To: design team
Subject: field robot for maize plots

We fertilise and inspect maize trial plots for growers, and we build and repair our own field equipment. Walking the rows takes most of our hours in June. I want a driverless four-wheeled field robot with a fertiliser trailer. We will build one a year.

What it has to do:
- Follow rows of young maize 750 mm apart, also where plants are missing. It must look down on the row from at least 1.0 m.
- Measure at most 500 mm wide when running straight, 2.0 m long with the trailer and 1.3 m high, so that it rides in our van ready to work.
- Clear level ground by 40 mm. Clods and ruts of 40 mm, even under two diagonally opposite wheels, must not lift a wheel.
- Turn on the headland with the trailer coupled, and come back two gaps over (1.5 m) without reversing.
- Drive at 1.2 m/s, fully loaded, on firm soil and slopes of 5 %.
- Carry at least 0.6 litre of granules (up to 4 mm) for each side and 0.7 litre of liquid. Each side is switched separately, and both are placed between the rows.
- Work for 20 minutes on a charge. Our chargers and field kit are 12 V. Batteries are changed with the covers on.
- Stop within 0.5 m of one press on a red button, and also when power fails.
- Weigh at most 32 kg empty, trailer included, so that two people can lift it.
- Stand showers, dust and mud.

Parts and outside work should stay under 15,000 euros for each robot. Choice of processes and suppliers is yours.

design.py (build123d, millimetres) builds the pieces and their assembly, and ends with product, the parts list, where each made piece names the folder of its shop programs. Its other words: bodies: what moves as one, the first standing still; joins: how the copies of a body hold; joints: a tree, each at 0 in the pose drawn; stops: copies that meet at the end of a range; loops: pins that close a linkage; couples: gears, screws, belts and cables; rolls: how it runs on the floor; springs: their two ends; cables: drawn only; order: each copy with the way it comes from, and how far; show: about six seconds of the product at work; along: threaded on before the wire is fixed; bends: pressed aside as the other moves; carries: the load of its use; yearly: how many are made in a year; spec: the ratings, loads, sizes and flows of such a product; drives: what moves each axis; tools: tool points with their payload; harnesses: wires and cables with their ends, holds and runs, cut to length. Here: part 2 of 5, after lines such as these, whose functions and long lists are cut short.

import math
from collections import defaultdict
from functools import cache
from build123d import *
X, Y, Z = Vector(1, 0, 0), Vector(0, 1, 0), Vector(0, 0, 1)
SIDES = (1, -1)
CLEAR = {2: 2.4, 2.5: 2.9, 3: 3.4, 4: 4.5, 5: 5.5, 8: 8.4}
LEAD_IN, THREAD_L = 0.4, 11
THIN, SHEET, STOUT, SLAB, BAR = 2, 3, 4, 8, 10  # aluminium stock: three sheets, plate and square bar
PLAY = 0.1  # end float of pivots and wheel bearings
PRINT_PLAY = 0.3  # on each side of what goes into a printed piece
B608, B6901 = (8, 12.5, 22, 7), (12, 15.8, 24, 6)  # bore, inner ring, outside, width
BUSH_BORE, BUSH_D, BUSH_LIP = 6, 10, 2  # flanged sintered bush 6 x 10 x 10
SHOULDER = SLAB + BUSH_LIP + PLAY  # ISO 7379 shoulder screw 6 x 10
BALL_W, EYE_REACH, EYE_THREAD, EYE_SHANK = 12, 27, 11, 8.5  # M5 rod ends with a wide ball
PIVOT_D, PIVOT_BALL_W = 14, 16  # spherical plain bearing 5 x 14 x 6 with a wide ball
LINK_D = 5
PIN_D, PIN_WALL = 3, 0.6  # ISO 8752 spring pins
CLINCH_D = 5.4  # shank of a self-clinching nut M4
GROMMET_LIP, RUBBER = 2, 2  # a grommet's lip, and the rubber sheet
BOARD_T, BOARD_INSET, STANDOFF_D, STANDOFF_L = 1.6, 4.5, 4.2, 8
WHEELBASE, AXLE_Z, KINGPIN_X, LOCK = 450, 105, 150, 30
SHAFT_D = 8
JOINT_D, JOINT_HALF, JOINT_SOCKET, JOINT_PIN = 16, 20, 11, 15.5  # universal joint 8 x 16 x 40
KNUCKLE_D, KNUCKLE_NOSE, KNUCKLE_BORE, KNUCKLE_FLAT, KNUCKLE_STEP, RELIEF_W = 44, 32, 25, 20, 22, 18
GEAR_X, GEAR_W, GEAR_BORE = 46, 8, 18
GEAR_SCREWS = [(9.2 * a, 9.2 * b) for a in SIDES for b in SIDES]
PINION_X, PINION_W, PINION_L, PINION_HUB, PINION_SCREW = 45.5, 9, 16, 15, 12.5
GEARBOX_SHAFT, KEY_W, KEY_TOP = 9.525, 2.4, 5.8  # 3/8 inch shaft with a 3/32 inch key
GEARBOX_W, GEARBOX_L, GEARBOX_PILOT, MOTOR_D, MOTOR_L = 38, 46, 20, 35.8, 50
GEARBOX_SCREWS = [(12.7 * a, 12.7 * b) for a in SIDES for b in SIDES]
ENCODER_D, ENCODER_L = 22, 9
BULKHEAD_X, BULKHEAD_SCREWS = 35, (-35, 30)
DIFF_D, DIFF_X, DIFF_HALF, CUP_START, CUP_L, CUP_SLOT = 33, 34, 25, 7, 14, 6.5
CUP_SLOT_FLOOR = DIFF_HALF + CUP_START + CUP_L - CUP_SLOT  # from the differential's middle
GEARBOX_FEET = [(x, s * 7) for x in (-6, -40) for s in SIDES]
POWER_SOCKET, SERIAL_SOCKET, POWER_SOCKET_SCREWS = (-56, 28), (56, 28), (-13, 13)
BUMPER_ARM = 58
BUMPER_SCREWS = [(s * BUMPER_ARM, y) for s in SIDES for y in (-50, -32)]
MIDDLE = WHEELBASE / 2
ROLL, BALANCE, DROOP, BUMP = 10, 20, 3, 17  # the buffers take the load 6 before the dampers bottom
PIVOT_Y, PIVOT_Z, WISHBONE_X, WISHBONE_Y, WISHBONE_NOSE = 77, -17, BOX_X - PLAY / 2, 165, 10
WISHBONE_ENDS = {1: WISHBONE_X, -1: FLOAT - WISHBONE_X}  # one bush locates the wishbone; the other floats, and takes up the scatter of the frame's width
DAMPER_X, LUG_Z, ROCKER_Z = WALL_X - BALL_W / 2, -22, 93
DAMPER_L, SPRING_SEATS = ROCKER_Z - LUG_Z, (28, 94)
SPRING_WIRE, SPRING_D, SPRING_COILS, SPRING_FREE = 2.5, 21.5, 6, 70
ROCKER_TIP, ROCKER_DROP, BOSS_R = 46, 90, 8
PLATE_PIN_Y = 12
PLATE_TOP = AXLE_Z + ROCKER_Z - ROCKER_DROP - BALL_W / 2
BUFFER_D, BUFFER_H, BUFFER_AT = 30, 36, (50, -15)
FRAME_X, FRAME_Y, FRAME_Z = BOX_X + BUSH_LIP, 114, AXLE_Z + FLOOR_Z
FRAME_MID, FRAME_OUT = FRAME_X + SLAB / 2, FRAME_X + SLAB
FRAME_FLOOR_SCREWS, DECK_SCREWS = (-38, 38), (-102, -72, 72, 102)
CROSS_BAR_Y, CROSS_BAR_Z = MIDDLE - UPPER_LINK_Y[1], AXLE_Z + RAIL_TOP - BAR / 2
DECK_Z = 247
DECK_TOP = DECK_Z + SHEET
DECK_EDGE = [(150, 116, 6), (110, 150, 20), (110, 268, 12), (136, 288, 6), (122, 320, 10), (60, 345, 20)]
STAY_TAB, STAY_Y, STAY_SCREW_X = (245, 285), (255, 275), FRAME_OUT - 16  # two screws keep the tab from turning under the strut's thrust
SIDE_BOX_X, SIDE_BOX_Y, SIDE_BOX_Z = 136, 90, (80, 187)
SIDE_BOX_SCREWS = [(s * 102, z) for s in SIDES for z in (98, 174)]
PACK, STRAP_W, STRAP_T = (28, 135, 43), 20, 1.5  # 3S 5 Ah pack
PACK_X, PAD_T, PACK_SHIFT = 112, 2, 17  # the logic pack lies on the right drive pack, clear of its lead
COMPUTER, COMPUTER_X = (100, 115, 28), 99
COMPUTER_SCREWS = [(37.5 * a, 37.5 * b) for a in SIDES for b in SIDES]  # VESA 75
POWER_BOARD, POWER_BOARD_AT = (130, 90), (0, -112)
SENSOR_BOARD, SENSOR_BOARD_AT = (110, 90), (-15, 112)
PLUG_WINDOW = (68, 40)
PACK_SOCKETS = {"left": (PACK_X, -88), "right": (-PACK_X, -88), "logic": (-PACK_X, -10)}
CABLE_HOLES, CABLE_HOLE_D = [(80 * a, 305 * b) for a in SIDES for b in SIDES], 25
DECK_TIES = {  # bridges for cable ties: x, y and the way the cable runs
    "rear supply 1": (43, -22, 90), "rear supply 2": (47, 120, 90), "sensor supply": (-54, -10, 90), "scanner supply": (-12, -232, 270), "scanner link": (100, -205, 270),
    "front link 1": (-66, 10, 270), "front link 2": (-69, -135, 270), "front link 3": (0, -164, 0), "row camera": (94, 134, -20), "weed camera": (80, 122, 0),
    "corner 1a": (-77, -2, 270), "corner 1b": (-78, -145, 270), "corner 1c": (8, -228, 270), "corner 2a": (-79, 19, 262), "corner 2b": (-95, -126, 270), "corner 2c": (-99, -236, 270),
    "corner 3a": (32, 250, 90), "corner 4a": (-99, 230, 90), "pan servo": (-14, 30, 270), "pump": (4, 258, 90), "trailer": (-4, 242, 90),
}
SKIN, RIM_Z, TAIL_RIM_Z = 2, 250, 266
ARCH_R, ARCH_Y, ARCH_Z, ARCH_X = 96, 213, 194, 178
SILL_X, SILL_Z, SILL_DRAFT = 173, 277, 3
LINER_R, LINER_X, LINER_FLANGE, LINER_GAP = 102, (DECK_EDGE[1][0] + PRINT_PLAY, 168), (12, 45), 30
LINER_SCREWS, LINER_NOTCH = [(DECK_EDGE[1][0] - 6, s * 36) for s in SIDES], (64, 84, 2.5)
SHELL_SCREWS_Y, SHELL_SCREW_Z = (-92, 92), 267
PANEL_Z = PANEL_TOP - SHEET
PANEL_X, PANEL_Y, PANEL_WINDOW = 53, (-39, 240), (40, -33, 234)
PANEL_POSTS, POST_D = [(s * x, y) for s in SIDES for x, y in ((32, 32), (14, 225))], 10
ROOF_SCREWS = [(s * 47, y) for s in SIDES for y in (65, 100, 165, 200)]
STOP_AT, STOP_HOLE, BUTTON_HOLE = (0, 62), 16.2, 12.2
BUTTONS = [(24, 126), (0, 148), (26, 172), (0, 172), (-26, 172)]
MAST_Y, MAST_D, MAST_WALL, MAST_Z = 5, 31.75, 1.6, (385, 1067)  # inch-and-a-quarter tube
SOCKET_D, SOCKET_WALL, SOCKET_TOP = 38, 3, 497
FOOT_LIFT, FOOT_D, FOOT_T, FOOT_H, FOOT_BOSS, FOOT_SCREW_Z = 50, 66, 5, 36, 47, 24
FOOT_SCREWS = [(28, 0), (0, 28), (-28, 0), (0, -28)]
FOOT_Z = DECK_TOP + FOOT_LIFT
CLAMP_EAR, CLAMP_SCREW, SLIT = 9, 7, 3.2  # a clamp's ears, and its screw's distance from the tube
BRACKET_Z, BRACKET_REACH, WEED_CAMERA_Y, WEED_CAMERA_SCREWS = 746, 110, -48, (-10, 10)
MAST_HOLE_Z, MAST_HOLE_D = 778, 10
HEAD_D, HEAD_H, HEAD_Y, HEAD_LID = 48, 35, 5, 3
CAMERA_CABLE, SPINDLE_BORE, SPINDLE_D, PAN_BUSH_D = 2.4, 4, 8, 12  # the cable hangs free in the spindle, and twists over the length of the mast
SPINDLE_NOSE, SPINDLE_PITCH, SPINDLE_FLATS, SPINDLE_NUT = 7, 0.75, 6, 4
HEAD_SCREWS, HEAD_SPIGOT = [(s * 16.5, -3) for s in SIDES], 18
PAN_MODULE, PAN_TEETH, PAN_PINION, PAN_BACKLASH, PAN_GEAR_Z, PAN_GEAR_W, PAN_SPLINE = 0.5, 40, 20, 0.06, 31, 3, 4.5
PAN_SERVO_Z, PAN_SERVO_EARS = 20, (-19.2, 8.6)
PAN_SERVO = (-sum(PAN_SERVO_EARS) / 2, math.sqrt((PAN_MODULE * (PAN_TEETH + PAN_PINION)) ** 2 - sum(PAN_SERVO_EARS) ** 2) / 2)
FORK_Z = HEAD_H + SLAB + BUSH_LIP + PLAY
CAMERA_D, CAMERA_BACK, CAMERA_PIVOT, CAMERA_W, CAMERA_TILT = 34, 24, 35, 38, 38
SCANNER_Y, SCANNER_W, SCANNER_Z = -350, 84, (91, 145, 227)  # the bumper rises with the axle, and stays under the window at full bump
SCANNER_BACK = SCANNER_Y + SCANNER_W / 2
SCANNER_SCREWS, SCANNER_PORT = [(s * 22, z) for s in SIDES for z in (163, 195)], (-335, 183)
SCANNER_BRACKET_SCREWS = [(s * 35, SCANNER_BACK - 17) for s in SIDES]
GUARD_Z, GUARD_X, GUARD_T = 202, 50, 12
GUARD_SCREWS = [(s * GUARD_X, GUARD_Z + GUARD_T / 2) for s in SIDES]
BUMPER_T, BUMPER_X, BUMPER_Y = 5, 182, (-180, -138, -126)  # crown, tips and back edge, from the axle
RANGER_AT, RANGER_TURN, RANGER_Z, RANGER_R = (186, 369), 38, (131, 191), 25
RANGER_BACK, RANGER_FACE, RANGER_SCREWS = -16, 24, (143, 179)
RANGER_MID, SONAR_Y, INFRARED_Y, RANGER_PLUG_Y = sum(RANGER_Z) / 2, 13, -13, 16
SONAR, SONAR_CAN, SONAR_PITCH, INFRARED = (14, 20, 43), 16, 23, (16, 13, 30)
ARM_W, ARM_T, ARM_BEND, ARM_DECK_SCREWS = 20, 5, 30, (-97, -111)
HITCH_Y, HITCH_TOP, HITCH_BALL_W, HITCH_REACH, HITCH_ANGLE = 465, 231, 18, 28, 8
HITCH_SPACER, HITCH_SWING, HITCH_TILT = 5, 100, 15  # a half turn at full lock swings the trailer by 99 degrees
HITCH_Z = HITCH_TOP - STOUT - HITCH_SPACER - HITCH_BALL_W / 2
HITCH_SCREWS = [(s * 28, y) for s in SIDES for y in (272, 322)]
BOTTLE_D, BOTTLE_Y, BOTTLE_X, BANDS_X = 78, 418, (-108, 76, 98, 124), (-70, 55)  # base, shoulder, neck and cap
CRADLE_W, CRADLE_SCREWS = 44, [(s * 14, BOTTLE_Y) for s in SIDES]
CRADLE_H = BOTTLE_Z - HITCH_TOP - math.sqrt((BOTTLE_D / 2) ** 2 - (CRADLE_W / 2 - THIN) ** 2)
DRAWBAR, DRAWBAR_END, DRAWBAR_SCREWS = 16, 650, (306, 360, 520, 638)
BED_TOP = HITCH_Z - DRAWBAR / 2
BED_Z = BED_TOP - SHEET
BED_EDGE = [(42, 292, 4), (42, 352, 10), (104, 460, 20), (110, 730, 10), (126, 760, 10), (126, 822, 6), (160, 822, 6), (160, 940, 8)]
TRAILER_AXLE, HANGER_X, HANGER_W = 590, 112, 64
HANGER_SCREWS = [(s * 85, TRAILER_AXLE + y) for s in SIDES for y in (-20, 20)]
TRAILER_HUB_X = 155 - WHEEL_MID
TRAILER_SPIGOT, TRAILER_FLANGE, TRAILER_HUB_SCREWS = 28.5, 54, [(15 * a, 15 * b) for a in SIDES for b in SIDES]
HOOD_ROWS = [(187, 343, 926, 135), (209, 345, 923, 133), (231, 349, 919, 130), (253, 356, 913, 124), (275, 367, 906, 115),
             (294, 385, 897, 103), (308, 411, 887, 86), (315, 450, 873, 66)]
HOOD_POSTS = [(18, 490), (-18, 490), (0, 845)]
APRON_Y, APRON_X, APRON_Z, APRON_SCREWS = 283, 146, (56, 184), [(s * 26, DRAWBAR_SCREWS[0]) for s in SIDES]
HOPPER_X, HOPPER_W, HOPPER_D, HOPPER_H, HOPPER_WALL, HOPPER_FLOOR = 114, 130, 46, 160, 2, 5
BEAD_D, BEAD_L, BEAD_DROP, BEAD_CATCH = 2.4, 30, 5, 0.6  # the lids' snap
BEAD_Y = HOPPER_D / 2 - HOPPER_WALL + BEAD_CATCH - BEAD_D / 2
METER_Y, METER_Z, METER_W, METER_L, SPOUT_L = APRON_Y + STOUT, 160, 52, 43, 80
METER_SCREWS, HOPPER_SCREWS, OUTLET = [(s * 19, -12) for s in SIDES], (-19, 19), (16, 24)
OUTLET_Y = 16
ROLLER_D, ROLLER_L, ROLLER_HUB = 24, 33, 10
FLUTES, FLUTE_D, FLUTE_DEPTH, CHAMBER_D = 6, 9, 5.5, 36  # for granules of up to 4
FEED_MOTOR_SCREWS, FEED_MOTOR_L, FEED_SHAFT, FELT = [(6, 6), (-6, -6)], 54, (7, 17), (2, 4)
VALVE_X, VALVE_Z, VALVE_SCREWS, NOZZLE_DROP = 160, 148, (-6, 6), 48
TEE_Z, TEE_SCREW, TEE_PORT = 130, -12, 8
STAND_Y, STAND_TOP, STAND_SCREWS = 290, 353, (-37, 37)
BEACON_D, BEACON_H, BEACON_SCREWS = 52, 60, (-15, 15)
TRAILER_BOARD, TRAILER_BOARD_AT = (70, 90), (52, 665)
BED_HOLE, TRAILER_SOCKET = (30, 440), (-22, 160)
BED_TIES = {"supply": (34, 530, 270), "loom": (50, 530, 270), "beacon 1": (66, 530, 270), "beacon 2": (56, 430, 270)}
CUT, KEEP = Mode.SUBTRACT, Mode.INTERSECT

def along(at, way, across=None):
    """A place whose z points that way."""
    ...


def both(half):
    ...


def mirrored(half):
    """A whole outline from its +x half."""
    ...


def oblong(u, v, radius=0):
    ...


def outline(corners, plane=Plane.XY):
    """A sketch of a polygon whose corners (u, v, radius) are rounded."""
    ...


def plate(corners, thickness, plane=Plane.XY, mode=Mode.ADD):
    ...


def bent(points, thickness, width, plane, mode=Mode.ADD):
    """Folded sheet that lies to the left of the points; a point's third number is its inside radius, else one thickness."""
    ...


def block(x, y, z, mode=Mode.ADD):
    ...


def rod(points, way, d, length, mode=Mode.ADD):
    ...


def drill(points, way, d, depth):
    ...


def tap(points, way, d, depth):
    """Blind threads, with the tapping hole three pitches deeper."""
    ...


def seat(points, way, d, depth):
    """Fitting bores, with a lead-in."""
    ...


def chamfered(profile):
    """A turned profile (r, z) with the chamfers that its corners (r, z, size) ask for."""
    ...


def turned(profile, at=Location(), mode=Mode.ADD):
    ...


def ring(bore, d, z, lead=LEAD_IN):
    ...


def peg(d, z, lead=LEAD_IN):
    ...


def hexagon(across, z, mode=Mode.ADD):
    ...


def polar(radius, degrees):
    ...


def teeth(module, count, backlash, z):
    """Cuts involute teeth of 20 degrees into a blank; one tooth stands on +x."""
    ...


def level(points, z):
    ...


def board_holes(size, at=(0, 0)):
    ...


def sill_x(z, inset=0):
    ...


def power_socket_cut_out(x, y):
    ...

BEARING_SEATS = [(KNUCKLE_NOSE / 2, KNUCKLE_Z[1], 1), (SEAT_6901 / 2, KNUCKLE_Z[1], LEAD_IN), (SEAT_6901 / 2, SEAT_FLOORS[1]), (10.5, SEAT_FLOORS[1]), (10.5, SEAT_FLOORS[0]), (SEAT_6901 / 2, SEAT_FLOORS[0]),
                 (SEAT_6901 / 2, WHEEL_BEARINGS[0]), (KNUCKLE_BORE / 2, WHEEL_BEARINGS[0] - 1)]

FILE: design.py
def make_wishbone():
    """The two lower locating links of a module, in one piece, with a spherical bearing in its nose. Origin on its hinge."""
    with BuildPart() as wishbone:
        ball, root = PIVOT_Y - WISHBONE_Y, (WISHBONE_X - 14, -BOSS_R)
        flank = math.atan2(root[0], root[1] - ball) - math.asin(WISHBONE_NOSE / math.dist(root, (0, ball)))
        plate(mirrored([(0, ball - WISHBONE_NOSE / math.sin(flank), WISHBONE_NOSE), (*root, 10), (WISHBONE_X, -BOSS_R), (WISHBONE_X, BOSS_R)]), SLAB, Plane.XY.offset(-SLAB / 2))
        block((-WISHBONE_X, WISHBONE_ENDS[-1]), both(BOSS_R), both(SLAB / 2), CUT)  # the floating end
        plate([(0, ball + 14, 8), (54, -4, 6), (-54, -4, 6)], SLAB, Plane.XY.offset(-SLAB / 2), CUT)
        seat([(0, ball, SLAB / 2)], -Z, PIVOT_D, SLAB)
        for s in SIDES:
            tap([(WISHBONE_ENDS[s], 0, 0)], -s * X, 5, THREAD_L)
    return wishbone.part


def make_rocker():
    with BuildPart() as rocker:
        r, tip, drop = BOSS_R, ROCKER_TIP + BOSS_R, ROCKER_DROP + BOSS_R
        plate([(-tip, r, r), (-tip, -r, r), (-r, -r, 14), (-r, -drop, r), (r, -drop, r), (r, -40), (r + 3, 0, 30), (r + 3, r + 3, 8), (0, r + 3, 30), (-30, r)], SLAB, Plane.YZ.offset(-SLAB / 2))
        for s in SIDES:
            seat([(s * SLAB / 2, 0, 0)], -s * X, BUSH_D, SLAB / 2)
        drill([(-SLAB / 2, -ROCKER_TIP, 0), (-SLAB / 2, 0, -ROCKER_DROP)], X, 5, SLAB)  # M5
    return rocker.part


def make_balancing_plate():
    with BuildPart() as balancing_plate:
        tip, side = DAMPER_X + BOSS_R, PLATE_PIN_Y + BOSS_R
        plate(mirrored([(0, -40, 60), (tip, -side, BOSS_R), (tip, side, BOSS_R), (0, 40, 60)]), SLAB)
        drill([(x, 0) for x in both(34)], Z, 36, SLAB)
        seat([(0, 0, 0)], Z, BUSH_D, SLAB)
        drill([(x, y) for x in both(DAMPER_X) for y in both(PLATE_PIN_Y)], Z, 5, SLAB)  # M5
    return balancing_plate.part


PLATE_POST_PROFILE = ring(5, 22, (0, PLATE_TOP - SLAB - BUSH_LIP - FRAME_Z))


def make_plate_post():
    with BuildPart() as post:
        turned(PLATE_POST_PROFILE)  # M5 right through
    return post.part


def make_side_box():
    """An open pocket for a battery, closed by the frame's side. Origin on that side's outer face."""
    with BuildPart() as box:
        out, (low, high), tab = SIDE_BOX_X - FRAME_OUT, SIDE_BOX_Z, FRAME_Y - 4
        bent([(0, tab), (0, SIDE_BOX_Y - THIN), (out - THIN, SIDE_BOX_Y - THIN), (out - THIN, THIN - SIDE_BOX_Y), (0, THIN - SIDE_BOX_Y), (0, -tab)], THIN, high - low - 3 * THIN, Plane.XY.offset(low + 3 * THIN))
        floor = SIDE_BOX_Y - 3 * THIN
        bent([(1, low), (out, low), (out, low + 10)], THIN, 2 * floor, Plane.XZ.offset(-floor))
        for x in both((PACK[0] + STRAP_T) / 2):
            plate(oblong((x - 1.2, x + 1.2), both(STRAP_W / 2 + 2), 1), THIN, Plane((PACK_X - FRAME_OUT, 0, low)), CUT)  # for the strap
        drill([(0, y, z) for y, z in SIDE_BOX_SCREWS], X, CLEAR[4], THIN)
    return box.part


def tie_bridges(ties):
    """Two slots for each cable tie."""
    with BuildSketch() as slots:
        with Locations(*(Pos(x, y) * Rot(0, 0, turn) for x, y, turn in ties)), GridLocations(0, 7, 1, 2):
            RectangleRounded(5, 3, 1)
    extrude(slots.sketch, SHEET, mode=CUT)


def make_deck_stay(hand=1):
    """Braces the deck's overhang. Origin on the frame's outer face; its tab folds inward under the deck."""
    with BuildPart() as stay:
        near, far = STAY_TAB
        bent([(STOUT, DECK_Z - 16), (STOUT, DECK_Z), (STAY_SCREW_X - FRAME_OUT - 8, DECK_Z)], STOUT, far - near, Plane.XZ.offset(-max(hand * near, hand * far)))
        strut = [(CROSS_BAR_Y - 8, CROSS_BAR_Z - 7, 5), (far, DECK_Z - 19.5, 3), (far, DECK_Z - 10), (near, DECK_Z - 10), (CROSS_BAR_Y - 8, CROSS_BAR_Z + 5.5, 5)]
        plate([(hand * y, *rest) for y, *rest in strut], STOUT, Plane.YZ)
        drill([(0, hand * CROSS_BAR_Y, CROSS_BAR_Z)], X, CLEAR[4], STOUT)
        drill([(STAY_SCREW_X - FRAME_OUT, hand * y, DECK_Z) for y in STAY_Y], -Z, 4, STOUT)  # M4
    return stay.part


def make_mirrored_deck_stay():
    return make_deck_stay(-1)


# A corner's place: origin under the ranger's middle, with x the way it looks.
CORNERS = [along((a * RANGER_AT[0], b * RANGER_AT[1], 0), Z, (a * polar(1, RANGER_TURN)[1], b * polar(1, RANGER_TURN)[0], 0)) for b in (-1, 1) for a in SIDES]
MODULES = {"front": Pos(0, -MIDDLE, AXLE_Z), "rear": Pos(0, MIDDLE, AXLE_Z) * Rot(0, 0, 180)}
ARCHES = [Pos(0, y, 0) * Rot(0, 0, 90 - 90 * s) for y in both(ARCH_Y) for s in SIDES]
DECK_LINER_SCREWS = [tuple((arch * Pos(screw)).position)[:2] for arch in ARCHES for screw in LINER_SCREWS]
DECK_FRAME_SCREWS = [(s * FRAME_MID, y) for s in SIDES for y in DECK_SCREWS]
STAY_SCREWS = [(x, s * y) for x in both(STAY_SCREW_X) for s in SIDES for y in STAY_Y]
ARM_FOOT_SCREWS = [tuple((corner * Pos(x, 0)).position)[:2] for corner in CORNERS for x in ARM_DECK_SCREWS]
BUFFERS = {(end, s): tuple((place * Pos(s * BUFFER_AT[0], BUFFER_AT[1])).position)[:2] for end, place in MODULES.items() for s in SIDES}
MAST_FOOT_SCREWS = [(x, MAST_Y + y) for x, y in FOOT_SCREWS]
COMPUTER_FEET = [(COMPUTER_X + x, y) for x, y in COMPUTER_SCREWS]
DECK_STANDOFFS = board_holes(POWER_BOARD, POWER_BOARD_AT) + board_holes(SENSOR_BOARD, SENSOR_BOARD_AT)
SHELL_SCREWS = {s: [(s * sill_x(SHELL_SCREW_Z), y, SHELL_SCREW_Z) for y in SHELL_SCREWS_Y] for s in SIDES}
INTO_SILL = {s: Vector(-s * polar(1, SILL_DRAFT)[0], 0, -polar(1, SILL_DRAFT)[1]) for s in SIDES}


def make_deck():
    with BuildPart() as deck:
        plate(mirrored([(x, -y, r) for x, y, r in reversed(DECK_EDGE)] + DECK_EDGE), SHEET)
        for s in SIDES:  # four tabs fold up inside the shell's sills
            tab = [(s * (DECK_EDGE[0][0] - 5), 0), (s * sill_x(DECK_Z, SKIN), 0), (s * sill_x(SILL_Z - 3, SKIN), SILL_Z - 3 - DECK_Z)]
            for y in SHELL_SCREWS_Y:
                bent(tab[::s], SHEET, 24, Plane.XZ.offset(-y - 12))
            drill([(x, y, z - DECK_Z) for x, y, z in SHELL_SCREWS[s]], INTO_SILL[s], CLINCH_D, 8)
        for socket in PACK_SOCKETS.values():
            power_socket_cut_out(*socket)
        for x in both(SERIAL_SOCKET[0]):  # the modules' plugs rise through these windows
            for y in both(MIDDLE - SERIAL_SOCKET[1]):
                plate(oblong(both(PLUG_WINDOW[0] / 2), both(PLUG_WINDOW[1] / 2), 12), SHEET, Plane((x, y, 0)), CUT)
        drill(CABLE_HOLES, Z, CABLE_HOLE_D, SHEET)
        drill(DECK_FRAME_SCREWS + STAY_SCREWS + ARM_FOOT_SCREWS + MAST_FOOT_SCREWS + COMPUTER_FEET + PANEL_POSTS + SCANNER_BRACKET_SCREWS + HITCH_SCREWS, Z, CLEAR[4], SHEET)
        drill(BUFFERS.values(), Z, CLEAR[8], SHEET)
        drill(DECK_STANDOFFS, Z, STANDOFF_D, SHEET)
        drill(DECK_LINER_SCREWS, Z, 3, SHEET)  # M3
        tie_bridges(DECK_TIES.values())
    return deck.part


def make_arch_liner():
    """Shuts a wheel arch off from the electronics. Origin on the ground, between the arches of an axle."""
    with BuildPart() as liner:
        inner, out = LINER_X
        rod([(inner, 0, ARCH_Z)], X, 2 * (LINER_R + SKIN), out - inner)
        drill([(inner + SKIN, 0, ARCH_Z)], X, 2 * LINER_R, out - inner)
        block(LINER_X, both(2 * LINER_R), (DECK_TOP, ARCH_Z + 2 * LINER_R), KEEP)
        block((inner, inner + SKIN), both(LINER_FLANGE[1]), (DECK_Z, DECK_TOP))
        plate(oblong((inner - LINER_FLANGE[0], inner + SKIN), both(LINER_FLANGE[1])), SHEET, Plane.XY.offset(DECK_Z - SHEET))
        block((0, inner), both(LINER_GAP), (DECK_Z - SHEET, DECK_Z), CUT)
        for s in SIDES:  # it slides in over the corner arm's screws
            block((inner, inner + SKIN), [s * y for y in LINER_NOTCH[:2]], (DECK_TOP, DECK_TOP + LINER_NOTCH[2]), CUT)
        drill(level(LINER_SCREWS, DECK_Z), -Z, CLEAR[3], SHEET)
    return liner.part


def make_post(length):
    with BuildPart() as post:
        turned(peg(POST_D, (0, length)))
        tap([(0, 0, 0)], Z, 4, THREAD_L)
        tap([(0, 0, length)], -Z, 4, THREAD_L)
    return post.part


PANEL_POST_L, HOOD_POST_L = PANEL_Z - DECK_TOP, HOOD_ROWS[-1][0] - SKIN - BED_TOP


def make_panel_post():
    return make_post(PANEL_POST_L)


def make_hood_post():
    return make_post(HOOD_POST_L)


def make_control_panel():
    with BuildPart() as panel:
        plate(mirrored([(30, PANEL_Y[0], 20), (PANEL_X, PANEL_Y[0] + 34, 60), (PANEL_X, PANEL_Y[1] - 24, 40), (32, PANEL_Y[1], 20)]), SHEET)
        drill([(0, MAST_Y)], Z, SOCKET_D + 0.4, SHEET)
        drill([STOP_AT], Z, STOP_HOLE, SHEET)
        drill(BUTTONS, Z, BUTTON_HOLE, SHEET)
        drill(PANEL_POSTS, Z, CLEAR[4], SHEET)
        drill(ROOF_SCREWS, Z, 3, SHEET)  # M3
    return panel.part


def make_mast_collar():
    """Stretched over the mast's socket; it keeps the rain out of the panel's hole."""
    with BuildPart() as collar:
        rod([(0, 0)], Z, SOCKET_D + 6, RUBBER)
        drill([(0, 0)], Z, SOCKET_D - 1, RUBBER)
    return collar.part


# ---------------------------------------------------------------- Mast and camera head

FOOT_PROFILE = [(15, 0, 1), (FOOT_D / 2, 0, LEAD_IN), (FOOT_D / 2, FOOT_T, LEAD_IN), (FOOT_BOSS / 2, FOOT_T), (FOOT_BOSS / 2, FOOT_H, 1), (SOCKET_D / 2 + 0.1, FOOT_H, 1), (SOCKET_D / 2 + 0.1, FOOT_T), (15, FOOT_T)]


def make_mast_foot():
    with BuildPart() as foot:
        turned(FOOT_PROFILE)
        drill(FOOT_SCREWS, Z, CLEAR[4], FOOT_T)
        drill([(-FOOT_D, 0, FOOT_SCREW_Z)], X, CLEAR[3], 2 * FOOT_D)
    return foot.part


SOCKET_L, SOCKET_SLIT = SOCKET_TOP - FOOT_Z - FOOT_T, 32


def make_mast_socket():
    with BuildPart() as socket:
        rod([(0, 0)], Z, SOCKET_D, SOCKET_L)
        drill([(0, 0)], Z, SOCKET_D - 2 * SOCKET_WALL, SOCKET_L)
        drill([(-FOOT_D, 0, FOOT_SCREW_Z - FOOT_T)], X, 3, 2 * FOOT_D)  # M3
        plate(oblong(both(SLIT / 2), (SOCKET_L - SOCKET_SLIT, SOCKET_L + 5), SLIT / 2), SOCKET_D, Plane.XZ.offset(-SOCKET_D), CUT)
    return socket.part


def make_mast():
    with BuildPart() as mast:
        rod([(0, 0)], Z, MAST_D, MAST_Z[1] - MAST_Z[0])
        drill([(0, 0)], Z, MAST_D - 2 * MAST_WALL, MAST_Z[1] - MAST_Z[0])
        drill([(0, 0, MAST_HOLE_Z - MAST_Z[0])], -Y, MAST_HOLE_D, MAST_D)
        drill([(0, 0, MAST_Z[1] - MAST_Z[0] - HEAD_SPIGOT / 2)], Y, CLEAR[3], MAST_D)
    return mast.part


def slit_clamp(tube, thickness):
    """Bores a clamp for its tube, and gives it two ears toward +y that an M4 screw draws together."""
    screw = tube / 2 + CLAMP_SCREW
    seat([(0, 0, thickness)], -Z, tube + PLAY, thickness)
    block(both(SLIT / 2), (0, screw + 10), (0, thickness), CUT)
    drill([(0, screw, thickness / 2)], X, CLEAR[4], CLAMP_EAR)
    drill([(0, screw, thickness / 2)], -X, 4, CLAMP_EAR)  # M4


def make_mast_clamp():
    with BuildPart() as clamp:
        with BuildSketch() as shape:
            Circle(SOCKET_D / 2 + 3)
            Rectangle(2 * CLAMP_EAR, SOCKET_D / 2 + CLAMP_SCREW + 5, align=(Align.CENTER, Align.MIN))
            fillet(shape.vertices().filter_by(lambda v: abs(abs(v.X) - CLAMP_EAR) < 0.01), 1.7)
        extrude(amount=SLAB)
        slit_clamp(SOCKET_D, SLAB)
    return clamp.part


def make_mast_bracket():
    with BuildPart() as bracket:
        side = MAST_D / 2 + 5
        plate(mirrored([(14, -BRACKET_REACH, 6), (side, -30, 40), (side, side - 3, 10), (CLAMP_EAR, side - 3, 1.7), (CLAMP_EAR, MAST_D / 2 + CLAMP_SCREW + 5, 1)]), SLAB)
        slit_clamp(MAST_D, SLAB)
        drill([(x, WEED_CAMERA_Y) for x in WEED_CAMERA_SCREWS], Z, CLEAR[3], SLAB)
    return bracket.part


def make_head_housing():
    """Plugs into the mast, and holds the pan servo. The cables go down through the spigot."""
    with BuildPart() as housing:
        bore = MAST_D - 2 * MAST_WALL - 0.4
        rod([(0, HEAD_Y, 0)], Z, HEAD_D, HEAD_H)
        turned(peg(bore, (-HEAD_SPIGOT, 1), 0.8))
        drill([(0, HEAD_Y, 3)], Z, HEAD_D - 4, HEAD_H)
        rod(level(HEAD_SCREWS, 0), Z, 11, HEAD_H)
        for s in SIDES:  # ledges for the servo's ears
            plate([(s * 11.7, -3), (s * 21.5, -3), (s * 23, 9), (s * 19, 18), (s * 11.7, 25)], PAN_SERVO_Z)
        drill([(0, -3, -HEAD_SPIGOT)], Z, 16, HEAD_SPIGOT + 3)
        drill(level(HEAD_SCREWS, HEAD_H), -Z, 2.3, 9)
        drill([(PAN_SERVO[0] + x, PAN_SERVO[1], PAN_SERVO_Z) for x in PAN_SERVO_EARS], -Z, 1.7, 9)
        drill([(0, 0, -HEAD_SPIGOT / 2)], Y, 2.3, MAST_D)
    return housing.part


def make_head_lid():
    """Carries the pan spindle's bush; the play of its two screws sets the gears' mesh."""
    with BuildPart() as lid:
        rod([(0, HEAD_Y)], Z, HEAD_D, HEAD_LID)
        rod([(0, 0)], Z, PAN_BUSH_D + 8, SLAB)
        seat([(0, 0, SLAB)], -Z, PAN_BUSH_D, SLAB)
        drill(HEAD_SCREWS, Z, CLEAR[3], HEAD_LID)
    return lid.part


SPINDLE_TEETH, SPINDLE_TOP = HEAD_H - PLAY - PAN_GEAR_Z, FORK_Z - PAN_GEAR_Z
SPINDLE_END = SPINDLE_TOP + THIN + SPINDLE_NUT + 0.5
SPINDLE_TIP = PAN_MODULE * (PAN_PINION + 2) / 2
SPINDLE_PROFILE = [(SPINDLE_BORE / 2, 0, 0.3), (SPINDLE_TIP, 0, 0.3), (SPINDLE_TIP, SPINDLE_TEETH), (SPINDLE_D / 2 - 0.02, SPINDLE_TEETH),
                   (SPINDLE_D / 2 - 0.02, SPINDLE_TOP), (SPINDLE_NOSE / 2, SPINDLE_TOP), (SPINDLE_NOSE / 2, SPINDLE_END, 0.3), (SPINDLE_BORE / 2, SPINDLE_END, 0.2)]
PAN_GEAR_PROFILE = ring(PAN_SPLINE, PAN_MODULE * (PAN_TEETH + 2), (0, PAN_GEAR_W), 0.3)


def make_pan_spindle():
    """Its two flats key the fork, which is held while the nut is tightened."""
    with BuildPart() as spindle:
        turned(SPINDLE_PROFILE)  # M7 x 0.75 on the nose
        for s in SIDES:
            block(both(SPINDLE_D), (s * SPINDLE_FLATS / 2, s * SPINDLE_D), (SPINDLE_TOP, SPINDLE_END), CUT)
        teeth(PAN_MODULE, PAN_PINION, PAN_BACKLASH, (0, SPINDLE_TEETH))
    return spindle.part


def make_pan_gear():
    with BuildPart() as gear:
        turned(PAN_GEAR_PROFILE)  # the servo's spline cuts its teeth into the bore
        teeth(PAN_MODULE, PAN_TEETH, PAN_BACKLASH, (0, PAN_GEAR_W))
    return gear.part


def make_camera_fork():
    with BuildPart() as fork:
        out, top = CAMERA_W / 2 + THIN, CAMERA_PIVOT + 7
        bent([(-out, top), (-out, 0), (out, 0), (out, top)], THIN, 24, Plane.XZ.offset(-12))
        plate(mirrored([(12, 0), (12, 12), (5, top, 5)]), 2 * out, Plane.YZ.offset(-out), KEEP)
        drill([(-out, 0, CAMERA_PIVOT)], X, CLEAR[3], 2 * out)
        with BuildSketch():
            Circle((SPINDLE_NOSE + PLAY) / 2)
            Rectangle(SPINDLE_D, SPINDLE_FLATS + PLAY, mode=KEEP)
        extrude(amount=THIN, mode=CUT)
    return fork.part


# ---------------------------------------------------------------- Nose, corners and tail


def make_bumper():
    """A pierced bow on two arms, screwed under the front module. Origin under the axle."""
    with BuildPart() as bumper:
        crown, tip, back = BUMPER_Y
        with BuildSketch() as bow:
            with BuildLine():
                ThreePointArc((-BUMPER_X, tip), (0, crown), (BUMPER_X, tip))
                Polyline((BUMPER_X, tip), (BUMPER_X, back), (-BUMPER_X, back), (-BUMPER_X, tip))
            make_face()
            fillet(bow.vertices(), 5)
        extrude(amount=BUMPER_T)
        with BuildSketch() as windows:
            with BuildLine():
                ThreePointArc((-BUMPER_X, tip + 11), (0, crown + 10), (BUMPER_X, tip + 11))
                Line((BUMPER_X, tip + 11), (-BUMPER_X, tip + 11))
            make_face()
            with Locations((0, back - 10)):
                Rectangle(2 * BUMPER_X - 90, 60, align=(Align.CENTER, Align.MAX), mode=KEEP)
            with Locations(*((x, tip) for x in (-BUMPER_ARM, 0, BUMPER_ARM))):
                Rectangle(10, 100, mode=CUT)
            fillet(windows.vertices(), 3)
        extrude(amount=BUMPER_T, mode=CUT)
        for x in both(BUMPER_ARM):
            plate([(x - 10, back - 5), (x + 10, back - 5), (x + 10, BUMPER_SCREWS[1][1] + 9, 6), (x - 10, BUMPER_SCREWS[1][1] + 9, 6)], BUMPER_T)
        drill(BUMPER_SCREWS, Z, CLEAR[4], BUMPER_T)
    return bumper.part


def make_scanner_bracket():
    """Origin on the ground, under the scanner's back."""
    with BuildPart() as bracket:
        half = GUARD_X + 8
        bent([(STOUT, SCANNER_Z[1] + 6), (STOUT, DECK_Z), (-27, DECK_Z)], STOUT, 2 * half, Plane.YZ.offset(-half))
        drill([(x, 0, z) for x, z in SCANNER_SCREWS + GUARD_SCREWS], Y, CLEAR[4], STOUT)
        drill([(x, y - SCANNER_BACK, DECK_Z) for x, y in SCANNER_BRACKET_SCREWS], -Z, 4, STOUT)  # M4
    return bracket.part


def make_scanner_guard():
    with BuildPart() as guard:
        out, inner, reach = GUARD_X + 4, GUARD_X - 4, SCANNER_W + 12
        plate([(out, 0), (out, -reach, 42), (-out, -reach, 42), (-out, 0), (-inner, 0), (-inner, 8 - reach, 34), (inner, 8 - reach, 34), (inner, 0)], GUARD_T)
        tap([(x, 0, GUARD_T / 2) for x in both(GUARD_X)], -Y, 4, THREAD_L)
    return guard.part


def make_corner_arm():
    with BuildPart() as arm:
        back = RANGER_BACK - THIN
        bent([(back, RANGER_Z[0]), (back, DECK_Z, ARM_BEND), (ARM_DECK_SCREWS[1] - 8, DECK_Z)], ARM_T, ARM_W, Plane.XZ.offset(-ARM_W / 2))
        drill([(back, 0, z) for z in RANGER_SCREWS], -X, CLEAR[3], ARM_T)
        drill([(x, 0, DECK_Z) for x in ARM_DECK_SCREWS], -Z, 4, ARM_T)  # M4
    return arm.part


def make_ranger_housing():
    with BuildPart() as housing:
        back = RANGER_BACK - THIN
        bent([(RANGER_R, RANGER_Z[1]), (back, RANGER_Z[1]), (back, RANGER_Z[0]), (RANGER_R, RANGER_Z[0])], THIN, 2 * RANGER_R, Plane.XZ.offset(-RANGER_R))
        plate([(back, -RANGER_R), (RANGER_R, -RANGER_R, RANGER_R), (RANGER_R, RANGER_R, RANGER_R), (back, RANGER_R)], DECK_Z, mode=KEEP)
        drill([(back, 0, z) for z in RANGER_SCREWS], X, CLEAR[3], THIN)
        for y in both(RANGER_PLUG_Y):
            plate(oblong((y - 4, y + 4), (RANGER_MID - 7, RANGER_MID + 7), 1), THIN, Plane.YZ.offset(back), CUT)
    return housing.part


def make_ranger_holder():
    """Shuts an ultrasonic and an infrared ranger in against the housing's back. Origin on that back."""
    with BuildPart() as holder:
        half = (RANGER_Z[1] - RANGER_Z[0]) / 2 - 2 * THIN
        plate([(0, -RANGER_R), (RANGER_FACE, -RANGER_R, 5), (RANGER_FACE, RANGER_R, 5), (0, RANGER_R)], 2 * half, Plane.XY.offset(-half))
        for y, (deep, wide, high) in ((SONAR_Y, SONAR), (INFRARED_Y, INFRARED)):
            block((0, deep + PRINT_PLAY), [y + v for v in both(wide / 2 + PRINT_PLAY)], both(high / 2 + PRINT_PLAY), CUT)
        drill([(0, SONAR_Y, z) for z in both(SONAR_PITCH / 2)], X, SONAR_CAN + 0.5, RANGER_FACE)
        plate(oblong((INFRARED_Y - 4.5, INFRARED_Y + 4.5), both(14), 4.5), RANGER_FACE, Plane.YZ, CUT)
        drill([(0, 0, z - RANGER_MID) for z in RANGER_SCREWS], X, 2.3, 10)
    return holder.part


def make_hitch_bracket():
    with BuildPart() as bracket:
        start, step, low = HITCH_SCREWS[0][1] - 10, DECK_EDGE[-1][1] + 2, HITCH_TOP - STOUT
        bent([(start, DECK_Z - STOUT), (step, DECK_Z - STOUT), (step + DECK_Z - HITCH_TOP, low), (HITCH_Y + 12, low)], STOUT, 80, Plane.YZ.offset(-40))
        plate(mirrored([(40, start, 4), (40, BOTTLE_Y - 10, 20), (8, HITCH_Y + 12, 11)]), DECK_Z, mode=KEEP)
        drill(level(HITCH_SCREWS, DECK_Z), -Z, 4, STOUT)  # M4
        drill(CRADLE_SCREWS, Z, CLEAR[4], DECK_Z)
        drill([(0, HITCH_Y)], Z, CLEAR[8], DECK_Z)
    return bracket.part


HITCH_SPACER_PROFILE = ring(8.2, 12, (0, HITCH_SPACER), 0.2)

def make_hitch_spacer():
    """Holds the ball clear of the bracket, so that the drawbar can pitch."""
    return make_turned(HITCH_SPACER_PROFILE)


def make_bottle_cradle():
    with BuildPart() as cradle:
        bent([(-CRADLE_W / 2, CRADLE_H), (-CRADLE_W / 2, 0), (CRADLE_W / 2, 0), (CRADLE_W / 2, CRADLE_H)], THIN, BOTTLE_X[1] - BOTTLE_X[0] - 8, Plane.YZ.offset(BOTTLE_X[0] + 8))
        drill([(x, 0) for x, _ in CRADLE_SCREWS], Z, CLEAR[4], THIN)
    return cradle.part


# ---------------------------------------------------------------- Trailer

BED_DRAWBAR_SCREWS = [(0, y) for y in DRAWBAR_SCREWS]
APRON_METER_SCREWS = [(s * HOPPER_X + x, APRON_Y, METER_Z + z) for s in SIDES for x, z in METER_SCREWS]
APRON_VALVE_SCREWS = [(s * VALVE_X, APRON_Y, VALVE_Z + z) for s in SIDES for z in VALVE_SCREWS] + [(0, APRON_Y, TEE_Z + TEE_SCREW)]


def make_drawbar():
    with BuildPart() as drawbar:
        block(both(DRAWBAR / 2), (HITCH_REACH, DRAWBAR_END), both(DRAWBAR / 2))
        tap([(0, HITCH_REACH, 0)], Y, 8, 19)
        drill([(0, y, -DRAWBAR / 2) for y in (*DRAWBAR_SCREWS, *(STAND_Y + y for y in STAND_SCREWS))], Z, 4, DRAWBAR)  # M4
    return drawbar.part


def make_trailer_bed():
    with BuildPart() as bed:
        plate(mirrored(BED_EDGE), SHEET)
        drill(BED_DRAWBAR_SCREWS + HOOD_POSTS + HANGER_SCREWS, Z, CLEAR[4], SHEET)
        drill(APRON_SCREWS, Z, CLINCH_D, SHEET)
        drill(board_holes(TRAILER_BOARD, TRAILER_BOARD_AT), Z, STANDOFF_D, SHEET)
        drill([BED_HOLE], Z, CABLE_HOLE_D, SHEET)
        tie_bridges(BED_TIES.values())
    return bed.part


def make_axle_hanger():
    """Origin on the trailer's axle."""
    with BuildPart() as hanger:
        top, foot = BED_Z - AXLE_Z, -HANGER_W / 2
        bent([(HANGER_X, foot), (HANGER_X, top), (-HANGER_X, top), (-HANGER_X, foot)], STOUT, HANGER_W, Plane.XZ.offset(-HANGER_W / 2))
        plate(mirrored([(HANGER_W / 2, foot, HANGER_W / 2), (HANGER_W / 2, top)]), 2 * HANGER_X, Plane.YZ.offset(-HANGER_X), KEEP)
        drill([(x, y - TRAILER_AXLE, top) for x, y in HANGER_SCREWS], -Z, 4, STOUT)  # M4
        drill([(-HANGER_X, y, z) for y, z in TRAILER_HUB_SCREWS], X, CLEAR[4], 2 * HANGER_X)
        drill([(-HANGER_X, 0, 0)], X, TRAILER_SPIGOT + 0.3, 2 * HANGER_X)
    return hanger.part


TRAILER_FACE = HANGER_X - TRAILER_HUB_X
TRAILER_HOUSING_PROFILE = [(KNUCKLE_BORE / 2, TRAILER_FACE - THIN, LEAD_IN), (TRAILER_SPIGOT / 2, TRAILER_FACE - THIN, LEAD_IN), (TRAILER_SPIGOT / 2, TRAILER_FACE), (TRAILER_FLANGE / 2, TRAILER_FACE, LEAD_IN),
                           (TRAILER_FLANGE / 2, TRAILER_FACE + SLAB, LEAD_IN), (KNUCKLE_NOSE / 2, TRAILER_FACE + SLAB), *BEARING_SEATS]


def make_trailer_bearing_housing():
    with BuildPart() as housing:
        turned(TRAILER_HOUSING_PROFILE)
        drill(level(TRAILER_HUB_SCREWS, TRAILER_FACE), Z, 4, SLAB)  # M4
    return housing.part


def make_apron():
    """The trailer's front plate. Both meters and both spray valves hang behind it, where the robot's tyres can't reach them in a turn."""
    with BuildPart() as apron:
        ear = (VALVE_Z - 13, VALVE_Z + 13)
        plate(mirrored([(APRON_X, APRON_Z[0], 6), (APRON_X, ear[0], 3), (VALVE_X + 9, ear[0], 3), (VALVE_X + 9, ear[1], 3), (APRON_X, ear[1], 3), (APRON_X, APRON_Z[1], 3)]), STOUT, Plane.XZ.offset(-METER_Y))
        bent([(APRON_SCREWS[0][1] + 12, BED_Z), (APRON_Y, BED_Z), (APRON_Y, APRON_Z[1] - 5)], STOUT, 2 * BED_EDGE[0][0], Plane.YZ.offset(-BED_EDGE[0][0]))
        drill(level(APRON_SCREWS + BED_DRAWBAR_SCREWS[:1], BED_Z), -Z, CLEAR[4], STOUT)
        drill(APRON_METER_SCREWS + APRON_VALVE_SCREWS, Y, CLEAR[3], STOUT)
        drill([(TRAILER_SOCKET[0], APRON_Y, TRAILER_SOCKET[1])], Y, CLEAR[8], STOUT)  # M8 panel socket
        drill([(0, APRON_Y, TEE_Z)], Y, CLEAR[8], STOUT)  # the hose tee's inlet
    return apron.part


METER_TOP = APRON_Z[1] + 0.5 - METER_Z
LIP_TIP = math.sqrt(ROLLER_D**2 - OUTLET[0] ** 2) / 2 + PRINT_PLAY


def make_meter_housing():
    """Origin on the roller's axis, at the apron, which closes the bore. The chamber clears the flutes by more than a granule all round."""
    with BuildPart() as housing:
        window, spout = [OUTLET_Y + y for y in both(OUTLET[1] / 2)], Pos(0, OUTLET_Y, 0)
        funnel = lambda wall: [(0, 0), (OUTLET[1] / 2 - 1 + wall, 0), (OUTLET[1] / 2 - 1 + wall, -24), (OUTLET[0] / 2 + wall, -36), (OUTLET[0] / 2 + wall, -SPOUT_L), (0, -SPOUT_L)]
        plate(mirrored([(METER_W / 2, -CHAMBER_D / 2 - 3, 6), (METER_W / 2, METER_TOP)]), METER_L, Plane.XZ.offset(-METER_L))
        turned(funnel(2), spout)
        seat([(0, 0, 0)], Y, ROLLER_D + 0.8, ROLLER_L + 4)
        drill([(0, window[0], 0)], Y, CHAMBER_D, OUTLET[1])
        block(both(OUTLET[0] / 2 + RUBBER), window, (0, METER_TOP), CUT)
        turned(funnel(0), spout, CUT)
        drill([(0, 0, 0)], Y, 5, METER_L)
        drill([(0, METER_L, 0)], -Y, 12.4, FELT[1])  # the felt ring and the motor's boss
        drill([(x, 0, z) for x, z in FEED_MOTOR_SCREWS], Y, CLEAR[2], METER_L)
        drill([(x, 0, z) for x, z in METER_SCREWS], Y, 2.3, 13)
        drill([(x, OUTLET_Y, METER_TOP) for x in HOPPER_SCREWS], -Z, 2.3, 12)
    return housing.part


def make_meter_lip():
    """Hangs from the window's wall to the roller. It strikes the flutes off level, and bends aside for a granule that stands proud."""
    with BuildPart() as lip:
        block((LIP_TIP, METER_TOP), both(OUTLET[1] / 2 - PRINT_PLAY), (0, RUBBER))
    return lip.part


def make_feed_roller():
    with BuildPart() as roller:
        turned(peg(ROLLER_D, (0, ROLLER_L)))
        drill([(*polar((ROLLER_D + FLUTE_D) / 2 - FLUTE_DEPTH, 360 * k / FLUTES), 4) for k in range(FLUTES)], Z, FLUTE_D, OUTLET[1] - 1)
        hexagon(ROLLER_HUB + 2 * PLAY, (ROLLER_L - 8, ROLLER_L), CUT)  # a push fit on its brass hub
    return roller.part


def make_hopper():
    """Origin in the middle of its outlet."""
    with BuildPart() as hopper:
        half, front, wall = HOPPER_W / 2, -OUTLET_Y - THIN, HOPPER_WALL
        plate(mirrored([(half - 22, 0, 12), (half, 20, 16), (half, HOPPER_H)]), HOPPER_D, Plane.XZ.offset(-front - HOPPER_D))
        plate(oblong(both(half), (front, front + HOPPER_D), 6), HOPPER_H, mode=KEEP)
        room = extrude(outline(oblong(both(half - wall), (front + wall, front + HOPPER_D - wall), 4)), HOPPER_H, mode=Mode.PRIVATE)
        funnel = extrude(outline(mirrored([(HOPPER_SCREWS[1] + 5, HOPPER_FLOOR), (half, 46), (half, HOPPER_H)]), Plane.XZ), HOPPER_D, both=True, mode=Mode.PRIVATE)
        add(room & funnel, mode=CUT)
        block(both(OUTLET[0] / 2), both(OUTLET[1] / 2), (0, HOPPER_FLOOR), CUT)
        drill([(x, 0) for x in HOPPER_SCREWS], Z, CLEAR[3], HOPPER_FLOOR)
        drill([(-BEAD_L / 2 - 1, front + HOPPER_D / 2 + y, HOPPER_H - BEAD_DROP) for y in both(BEAD_Y)], X, BEAD_D + PRINT_PLAY, BEAD_L + 2)
    return hopper.part


def make_hopper_lid():
    """Its two beads spring the hopper's long walls apart, and snap into their grooves."""
    with BuildPart() as lid:
        half, deep = HOPPER_W / 2, HOPPER_D / 2
        plate(oblong(both(half), both(deep), 6), 6)
        fillet(lid.edges().group_by(Axis.Z)[-1], 5)
        plate(oblong(both(half - HOPPER_WALL - PRINT_PLAY), both(deep - HOPPER_WALL - PRINT_PLAY), 4 - PRINT_PLAY), 8, Plane.XY.offset(-8))
        chamfer(lid.edges().group_by(Axis.Z)[0], 0.8)
        rod([(-BEAD_L / 2, y, -BEAD_DROP) for y in both(BEAD_Y)], X, BEAD_D, BEAD_L)
        plate(oblong(both(half - 2 * HOPPER_WALL), both(deep - 2 * HOPPER_WALL), 2), 11.5, Plane.XY.offset(-8), CUT)
    return lid.part


STAND_H = STAND_TOP - HITCH_Z - DRAWBAR / 2


def make_beacon_stand():
    """A hollow pedestal between the hoppers; the beacon's lead leaves at its back."""
    with BuildPart() as stand:
        plate(oblong(both(42), both(44), 36), 7)
        turned([(0, 0), (30, 0), (30, 7), (24, STAND_H - 12), (BEACON_D / 2 + 2, STAND_H - 4), (BEACON_D / 2 + 2, STAND_H, 1), (0, STAND_H)])
        turned([(0, 0), (28, 0), (28, 7), (22, STAND_H - 12), (22, STAND_H - 3), (0, STAND_H - 3)], mode=CUT)
        drill([(0, y) for y in STAND_SCREWS], Z, CLEAR[4], 7)
        drill([(x, 0) for x in BEACON_SCREWS], Z, CLEAR[3], STAND_H)
        drill([(0, 0)], Z, 12, STAND_H)
        drill([(0, 0, 20)], Y, 16, 40)
    return stand.part


# ---------------------------------------------------------------- Bought parts


def make_screw(kind, d, length):
    with BuildPart() as screw:
        if kind == "Tapping":
            turned([(0, -length), (0.1 * d, -length), (d / 2, 0.8 * d - length), (d / 2, 0), (0.95 * d, 0), (0.95 * d, 0.83 * d, 0.33 * d), (0, 0.83 * d)])
            block(both(0.45 * d), both(0.1 * d), (0.4 * d, d), CUT)
            block(both(0.1 * d), both(0.45 * d), (0.4 * d, d), CUT)
            return screw.part
        shank = [(0, -length), (d / 2, -length, 0.12 * d), (d / 2, 0)]
        if kind == "Cap":  # ISO 4762
            head = {2: 3.8, 3: 5.5, 4: 7, 5: 8.5, 8: 13}[d] / 2
            turned([*shank, (head, 0), (head, d, 0.1 * d), (0, d)])
            hexagon({2: 1.5, 3: 2.5, 4: 3, 5: 4, 8: 6}[d], (0.45 * d, d), CUT)
        elif kind == "Button":  # ISO 7380
            revolve(outline([*chamfered([*shank, (0, 0)])[:-1], (0.95 * d, 0), (0.95 * d, 0.1 * d), (0.62 * d, 0.55 * d, 0.4 * d), (0, 0.55 * d)], Plane.XZ))
            hexagon({3: 2, 4: 2.5, 5: 3, 8: 5}[d], (0.2 * d, d), CUT)
        elif kind == "Hexagon":  # ISO 4017
            turned([*shank, (0, 0)])
            hexagon(1.6 * d, (0, 0.7 * d))
        else:  # ISO 4026
            turned([*shank, (0, 0)])
            hexagon(d / 2, (-d / 2, 0), CUT)
    return screw.part


def make_turned(profile):
    with BuildPart() as piece:
        turned(profile)
    return piece.part


def make_nut(d, across, height):
    with BuildPart() as nut:
        hexagon(across, (0, height))
        drill([(0, 0)], Z, d, height)
    return nut.part


def make_stop_nut():
    with BuildPart() as nut:  # ISO 7040 M8
        hexagon(13, (0, 6.8))
        turned(peg(12.2, (5, 9.2), 0.9))
        drill([(0, 0)], Z, 8, 9.2)
    return nut.part


def make_clinch_nut():
    return make_turned([(2, -0.9), (CLINCH_D / 2, -0.9), (CLINCH_D / 2, 0), (3.95, 0), (3.95, 2), (2, 2)])


def make_spring_pin(length):
    with BuildPart() as pin:
        rod([(0, 0)], -Z, PIN_D, length)
        chamfer(pin.edges().filter_by(GeomType.CIRCLE), PIN_WALL, PIN_WALL / 2)
        drill([(0, 0)], -Z, PIN_D - 2 * PIN_WALL, length)
        block(both(0.18), (-PIN_D, 0), (-length, 0), CUT)
    return pin.part


def make_grommet():
    """Pushed in from above, until its tapered bead springs out under the sheet."""
    hole, low, high = CABLE_HOLE_D / 2, -GROMMET_LIP, SHEET + GROMMET_LIP
    bore, rim = hole - 3, hole + 3
    return make_turned([(bore, low, 1), (hole - 0.5, low), (hole + 0.8, 0), (hole, 0), (hole, SHEET), (rim, SHEET), (rim, high, 1), (bore, high, 1)])


def make_mast_grommet():
    """As it bends to the tube. Origin on the mast's axis."""
    with BuildPart() as grommet:
        rod([(0, 0)], -Y, MAST_HOLE_D + 4, MAST_D)
        turned(ring(MAST_D - 2 * (MAST_WALL + GROMMET_LIP), MAST_D + 2 * GROMMET_LIP, both(MAST_HOLE_D)), mode=KEEP)
        add(Pos(0, 0, MAST_Z[0] - MAST_HOLE_Z) * make_mast(), mode=CUT)
        drill([(0, 0)], -Y, MAST_HOLE_D - 3, MAST_D)
    return grommet.part


def make_buffer():
    with BuildPart() as buffer:
        revolve(outline([(0, 0), (BUFFER_D / 2, 0), (BUFFER_D / 2, 3), (7, BUFFER_H, 7), (0, BUFFER_H)], Plane.XZ))
        drill([(0, 0)], Z, 8, THREAD_L)
    return buffer.part


def make_shoulder_screw(length=SHOULDER):
    with BuildPart() as screw:  # origin on the shoulder's end
        turned([(0, -9.5), (2.5, -9.5, 0.6), (2.5, 0), (BUSH_BORE / 2 - 0.02, 0), (BUSH_BORE / 2 - 0.02, length), (5, length), (5, length + 4.5, 0.5), (0, length + 4.5)])
        hexagon(3, (length + 2, length + 4.5), CUT)
    return screw.part


def make_bush(bore=BUSH_BORE, d=BUSH_D):
    outside, flange = (d + 0.03) / 2, d / 2 + BUSH_LIP  # r7, for an H7 bore
    return make_turned([(bore / 2, -SLAB, 0.3), (outside, -SLAB, 0.3), (outside, 0), (flange, 0), (flange, BUSH_LIP), (bore / 2, BUSH_LIP, 0.3)])


def make_inner_ring(size):
    return make_turned(ring(size[0], size[1], (0, size[3]), 0.3))


def make_outer_ring(size):
    return make_turned(ring(size[1] + 0.1, size[2], (0, size[3]), 0.3))


def eye(d, at=(0, 0, 0)):
    """The head of a rod end, round its ball. The bore runs along z."""
    turned(peg(3.2 * d, both(0.6 * d), 0.15 * d), Pos(at))
    with Locations(at):
        Sphere(1.11 * d + 0.03, mode=CUT)


def make_rod_end_ball(d=5, width=BALL_W):
    with BuildPart() as ball:
        Sphere(1.11 * d)
        Cylinder(0.72 * d, width)
        Cylinder(d / 2 + 0.02, width, mode=CUT)
    return ball.part


def make_rod_end():
    with BuildPart() as end:
        rod([(6.5, 0, 0)], X, EYE_SHANK, EYE_REACH - 6.5)
        eye(5)
        drill([(EYE_REACH, 0, 0)], -X, LINK_D, EYE_THREAD)
    return end.part


def make_pivot_bearing():
    with BuildPart() as outer_ring:
        turned(peg(PIVOT_D + 0.03, both(3), 0.3))
        Sphere(5.58, mode=CUT)
    return outer_ring.part


def make_male_rod_end(d, reach):
    with BuildPart() as end:
        rod([(1.3 * d, 0, 0)], X, 1.5 * d, reach - 1.3 * d)
        rod([(reach, 0, 0)], X, d, 2 * d)
        eye(d)
    return end.part


PISTON = 55


def make_damper_body():
    with BuildPart() as body:
        top, end = SPRING_SEATS[0], PISTON + DROOP + 2
        turned([(0, 6.5), (3.5, 6.5), (3.5, 17), (7.5, 20), (7.5, top - 4), (11, top - 4, 0.5), (11, top), (7.5, top), (7.5, end + 8, 1), (2.03, end + 8), (2.03, end), (6, end), (6, PISTON - BUMP - 2), (0, PISTON - BUMP - 2)], along((0, 0, 0), X))
        eye(5)
    return body.part


def make_damper_rod():
    with BuildPart() as damper_rod:
        low = SPRING_SEATS[1]
        turned([(0, PISTON - 2), (5.96, PISTON - 2), (5.96, PISTON + 2), (2, PISTON + 2), (2, low - 3), (8, low - 3), (8, low), (11, low), (11, low + 2), (3.5, low + 5), (3.5, DAMPER_L - 6.5), (0, DAMPER_L - 6.5)], along((0, 0, 0), X))
        eye(5, (DAMPER_L, 0, 0))
    return damper_rod.part


def make_suspension_spring():
    with BuildPart() as spring:
        rod([(0, 0)], Z, SPRING_D, SPRING_SEATS[1] - SPRING_SEATS[0])
        drill([(0, 0)], Z, SPRING_D - 2 * SPRING_WIRE, SPRING_FREE)
    return spring.part


def make_joint_yoke(trunnions):
    """Half of a universal joint; its hub lies toward +z."""
    with BuildPart() as yoke:
        turned(peg(JOINT_D, (-4, JOINT_HALF)))
        across = Plane((0, 0, 0), x_dir=Z, z_dir=trunnions).offset(-JOINT_D / 2)
        plate([(-3.4, -3.4, 3.4), (6, -3.4), (10, -8), (JOINT_HALF, -8), (JOINT_HALF, 8), (10, 8), (6, 3.4), (-3.4, 3.4, 3.4)], JOINT_D, across, KEEP)
        plate(oblong((-5, 8.5), both(9)), 10.2, across.offset(JOINT_D / 2 - 5.1), CUT)
        drill([-JOINT_D * trunnions], trunnions, 4.06, 2 * JOINT_D)
        seat([(0, 0, JOINT_HALF)], -Z, SHAFT_D + 0.02, JOINT_HALF - JOINT_SOCKET + 0.5)
        drill([(-JOINT_D, 0, JOINT_PIN)], X, PIN_D, 2 * JOINT_D)
    return yoke.part


def make_joint_cross():
    with BuildPart() as cross:
        for way in (X, Y):
            rod([-5 * way], way, 5.5 if way == X else 5.6, 10)
            rod([-7.5 * way], way, 4, 15)
    return cross.part


def make_differential():
    with BuildPart() as case:
        flange, journal = GEAR_X - DIFF_X, DIFF_HALF + B6901[3] + 0.5
        turned([(4.03, -journal), (6, -journal, 0.3), (6, -DIFF_HALF), (7.5, -DIFF_HALF), (7.5, 1 - DIFF_HALF), (DIFF_D / 2, 1 - DIFF_HALF, 4), (DIFF_D / 2, flange), (GEAR_BORE / 2 - 0.02, flange),
                (GEAR_BORE / 2 - 0.02, DIFF_HALF - 1, 0.5), (7.5, DIFF_HALF - 1), (7.5, DIFF_HALF), (6, DIFF_HALF), (6, journal, 0.3), (4.03, journal), (4.03, 8.05), (9, 8.05), (9, -8.05), (4.03, -8.05)])
        drill(level(GEAR_SCREWS, flange), -Z, 3, 6)
    return case.part


def make_differential_output():
    """A side gear with its slotted drive cup."""
    with BuildPart() as output:
        cup = DIFF_HALF + CUP_START
        turned([(0, 4), (6, 4), (8.5, 6.5), (8.5, 8), (4, 8), (4, cup), (5.9, cup), (5.9, cup + CUP_L, 0.3), (SHAFT_D / 2 + 0.02, cup + CUP_L, LEAD_IN), (SHAFT_D / 2 + 0.02, cup + 3), (0, cup + 3)])
        block(both(7), both(PIN_D / 2 + 0.02), (CUP_SLOT_FLOOR, cup + CUP_L), CUT)
    return output.part


def make_gearbox():
    """Origin on its face; the shaft runs along +x."""
    with BuildPart() as gearbox:
        plate(oblong(both(GEARBOX_W / 2), both(GEARBOX_W / 2), 3), GEARBOX_L, Plane.YZ.offset(-GEARBOX_L))
        turned(peg(GEARBOX_PILOT - 0.04, (-1, 3)), along((0, 0, 0), X))
        drill([(3, 0, 0)], -X, GEARBOX_SHAFT + 0.04, 15)
        drill([(-12, 0, 0)], -X, 20, 4.1)
        drill([(0, y, z) for y, z in GEARBOX_SCREWS], -X, 3, 10)
        drill(level(GEARBOX_FEET, GEARBOX_W / 2), -Z, 3, 7.5)
    return gearbox.part


def make_gearbox_shaft():
    with BuildPart() as shaft:
        end = PINION_X + PINION_L - BULKHEAD_X
        turned([(0, -16.05), (9.5, -16.05), (9.5, -12.05), (GEARBOX_SHAFT / 2 - 0.01, -12.05), (GEARBOX_SHAFT / 2 - 0.01, end, LEAD_IN), (0, end)])
        block((0, KEY_TOP - 0.15), both(KEY_W / 2 - 0.01), (PINION_X - BULKHEAD_X, end - 1))
    return shaft.part


def make_drive_motor():
    with BuildPart() as motor:
        turned([(0, 0), (MOTOR_D / 2, 0, 1), (MOTOR_D / 2, MOTOR_L - 3, 1.5), (6.5, MOTOR_L - 3), (6.5, MOTOR_L, 0.5), (0, MOTOR_L)])
        for s in SIDES:
            block((s * 12.7, s * 13.3), both(2.4), (MOTOR_L - 3, MOTOR_L + 1))  # terminals
            block(both(6), (s * (MOTOR_D / 2 - 2), s * MOTOR_D), (MOTOR_L - 16, MOTOR_L - 10), CUT)  # cooling windows
    return motor.part


def make_encoder():
    """Comes fitted on the motor's rear bearing boss. Origin as the motor's."""
    back = MOTOR_L - 3
    return make_turned([(0, MOTOR_L), (6.5, MOTOR_L), (6.5, back), (ENCODER_D / 2, back), (ENCODER_D / 2, back + ENCODER_L, 0.6), (0, back + ENCODER_L)])


def make_thermistor():
    """A film sensor, as it bends to the motor's can. Origin on the motor's axis."""
    with BuildPart() as thermistor:
        block((-MOTOR_D / 2 - 1.5, 0), both(3), both(5))
        drill([(0, 0, -5)], Z, MOTOR_D, 10)
    return thermistor.part
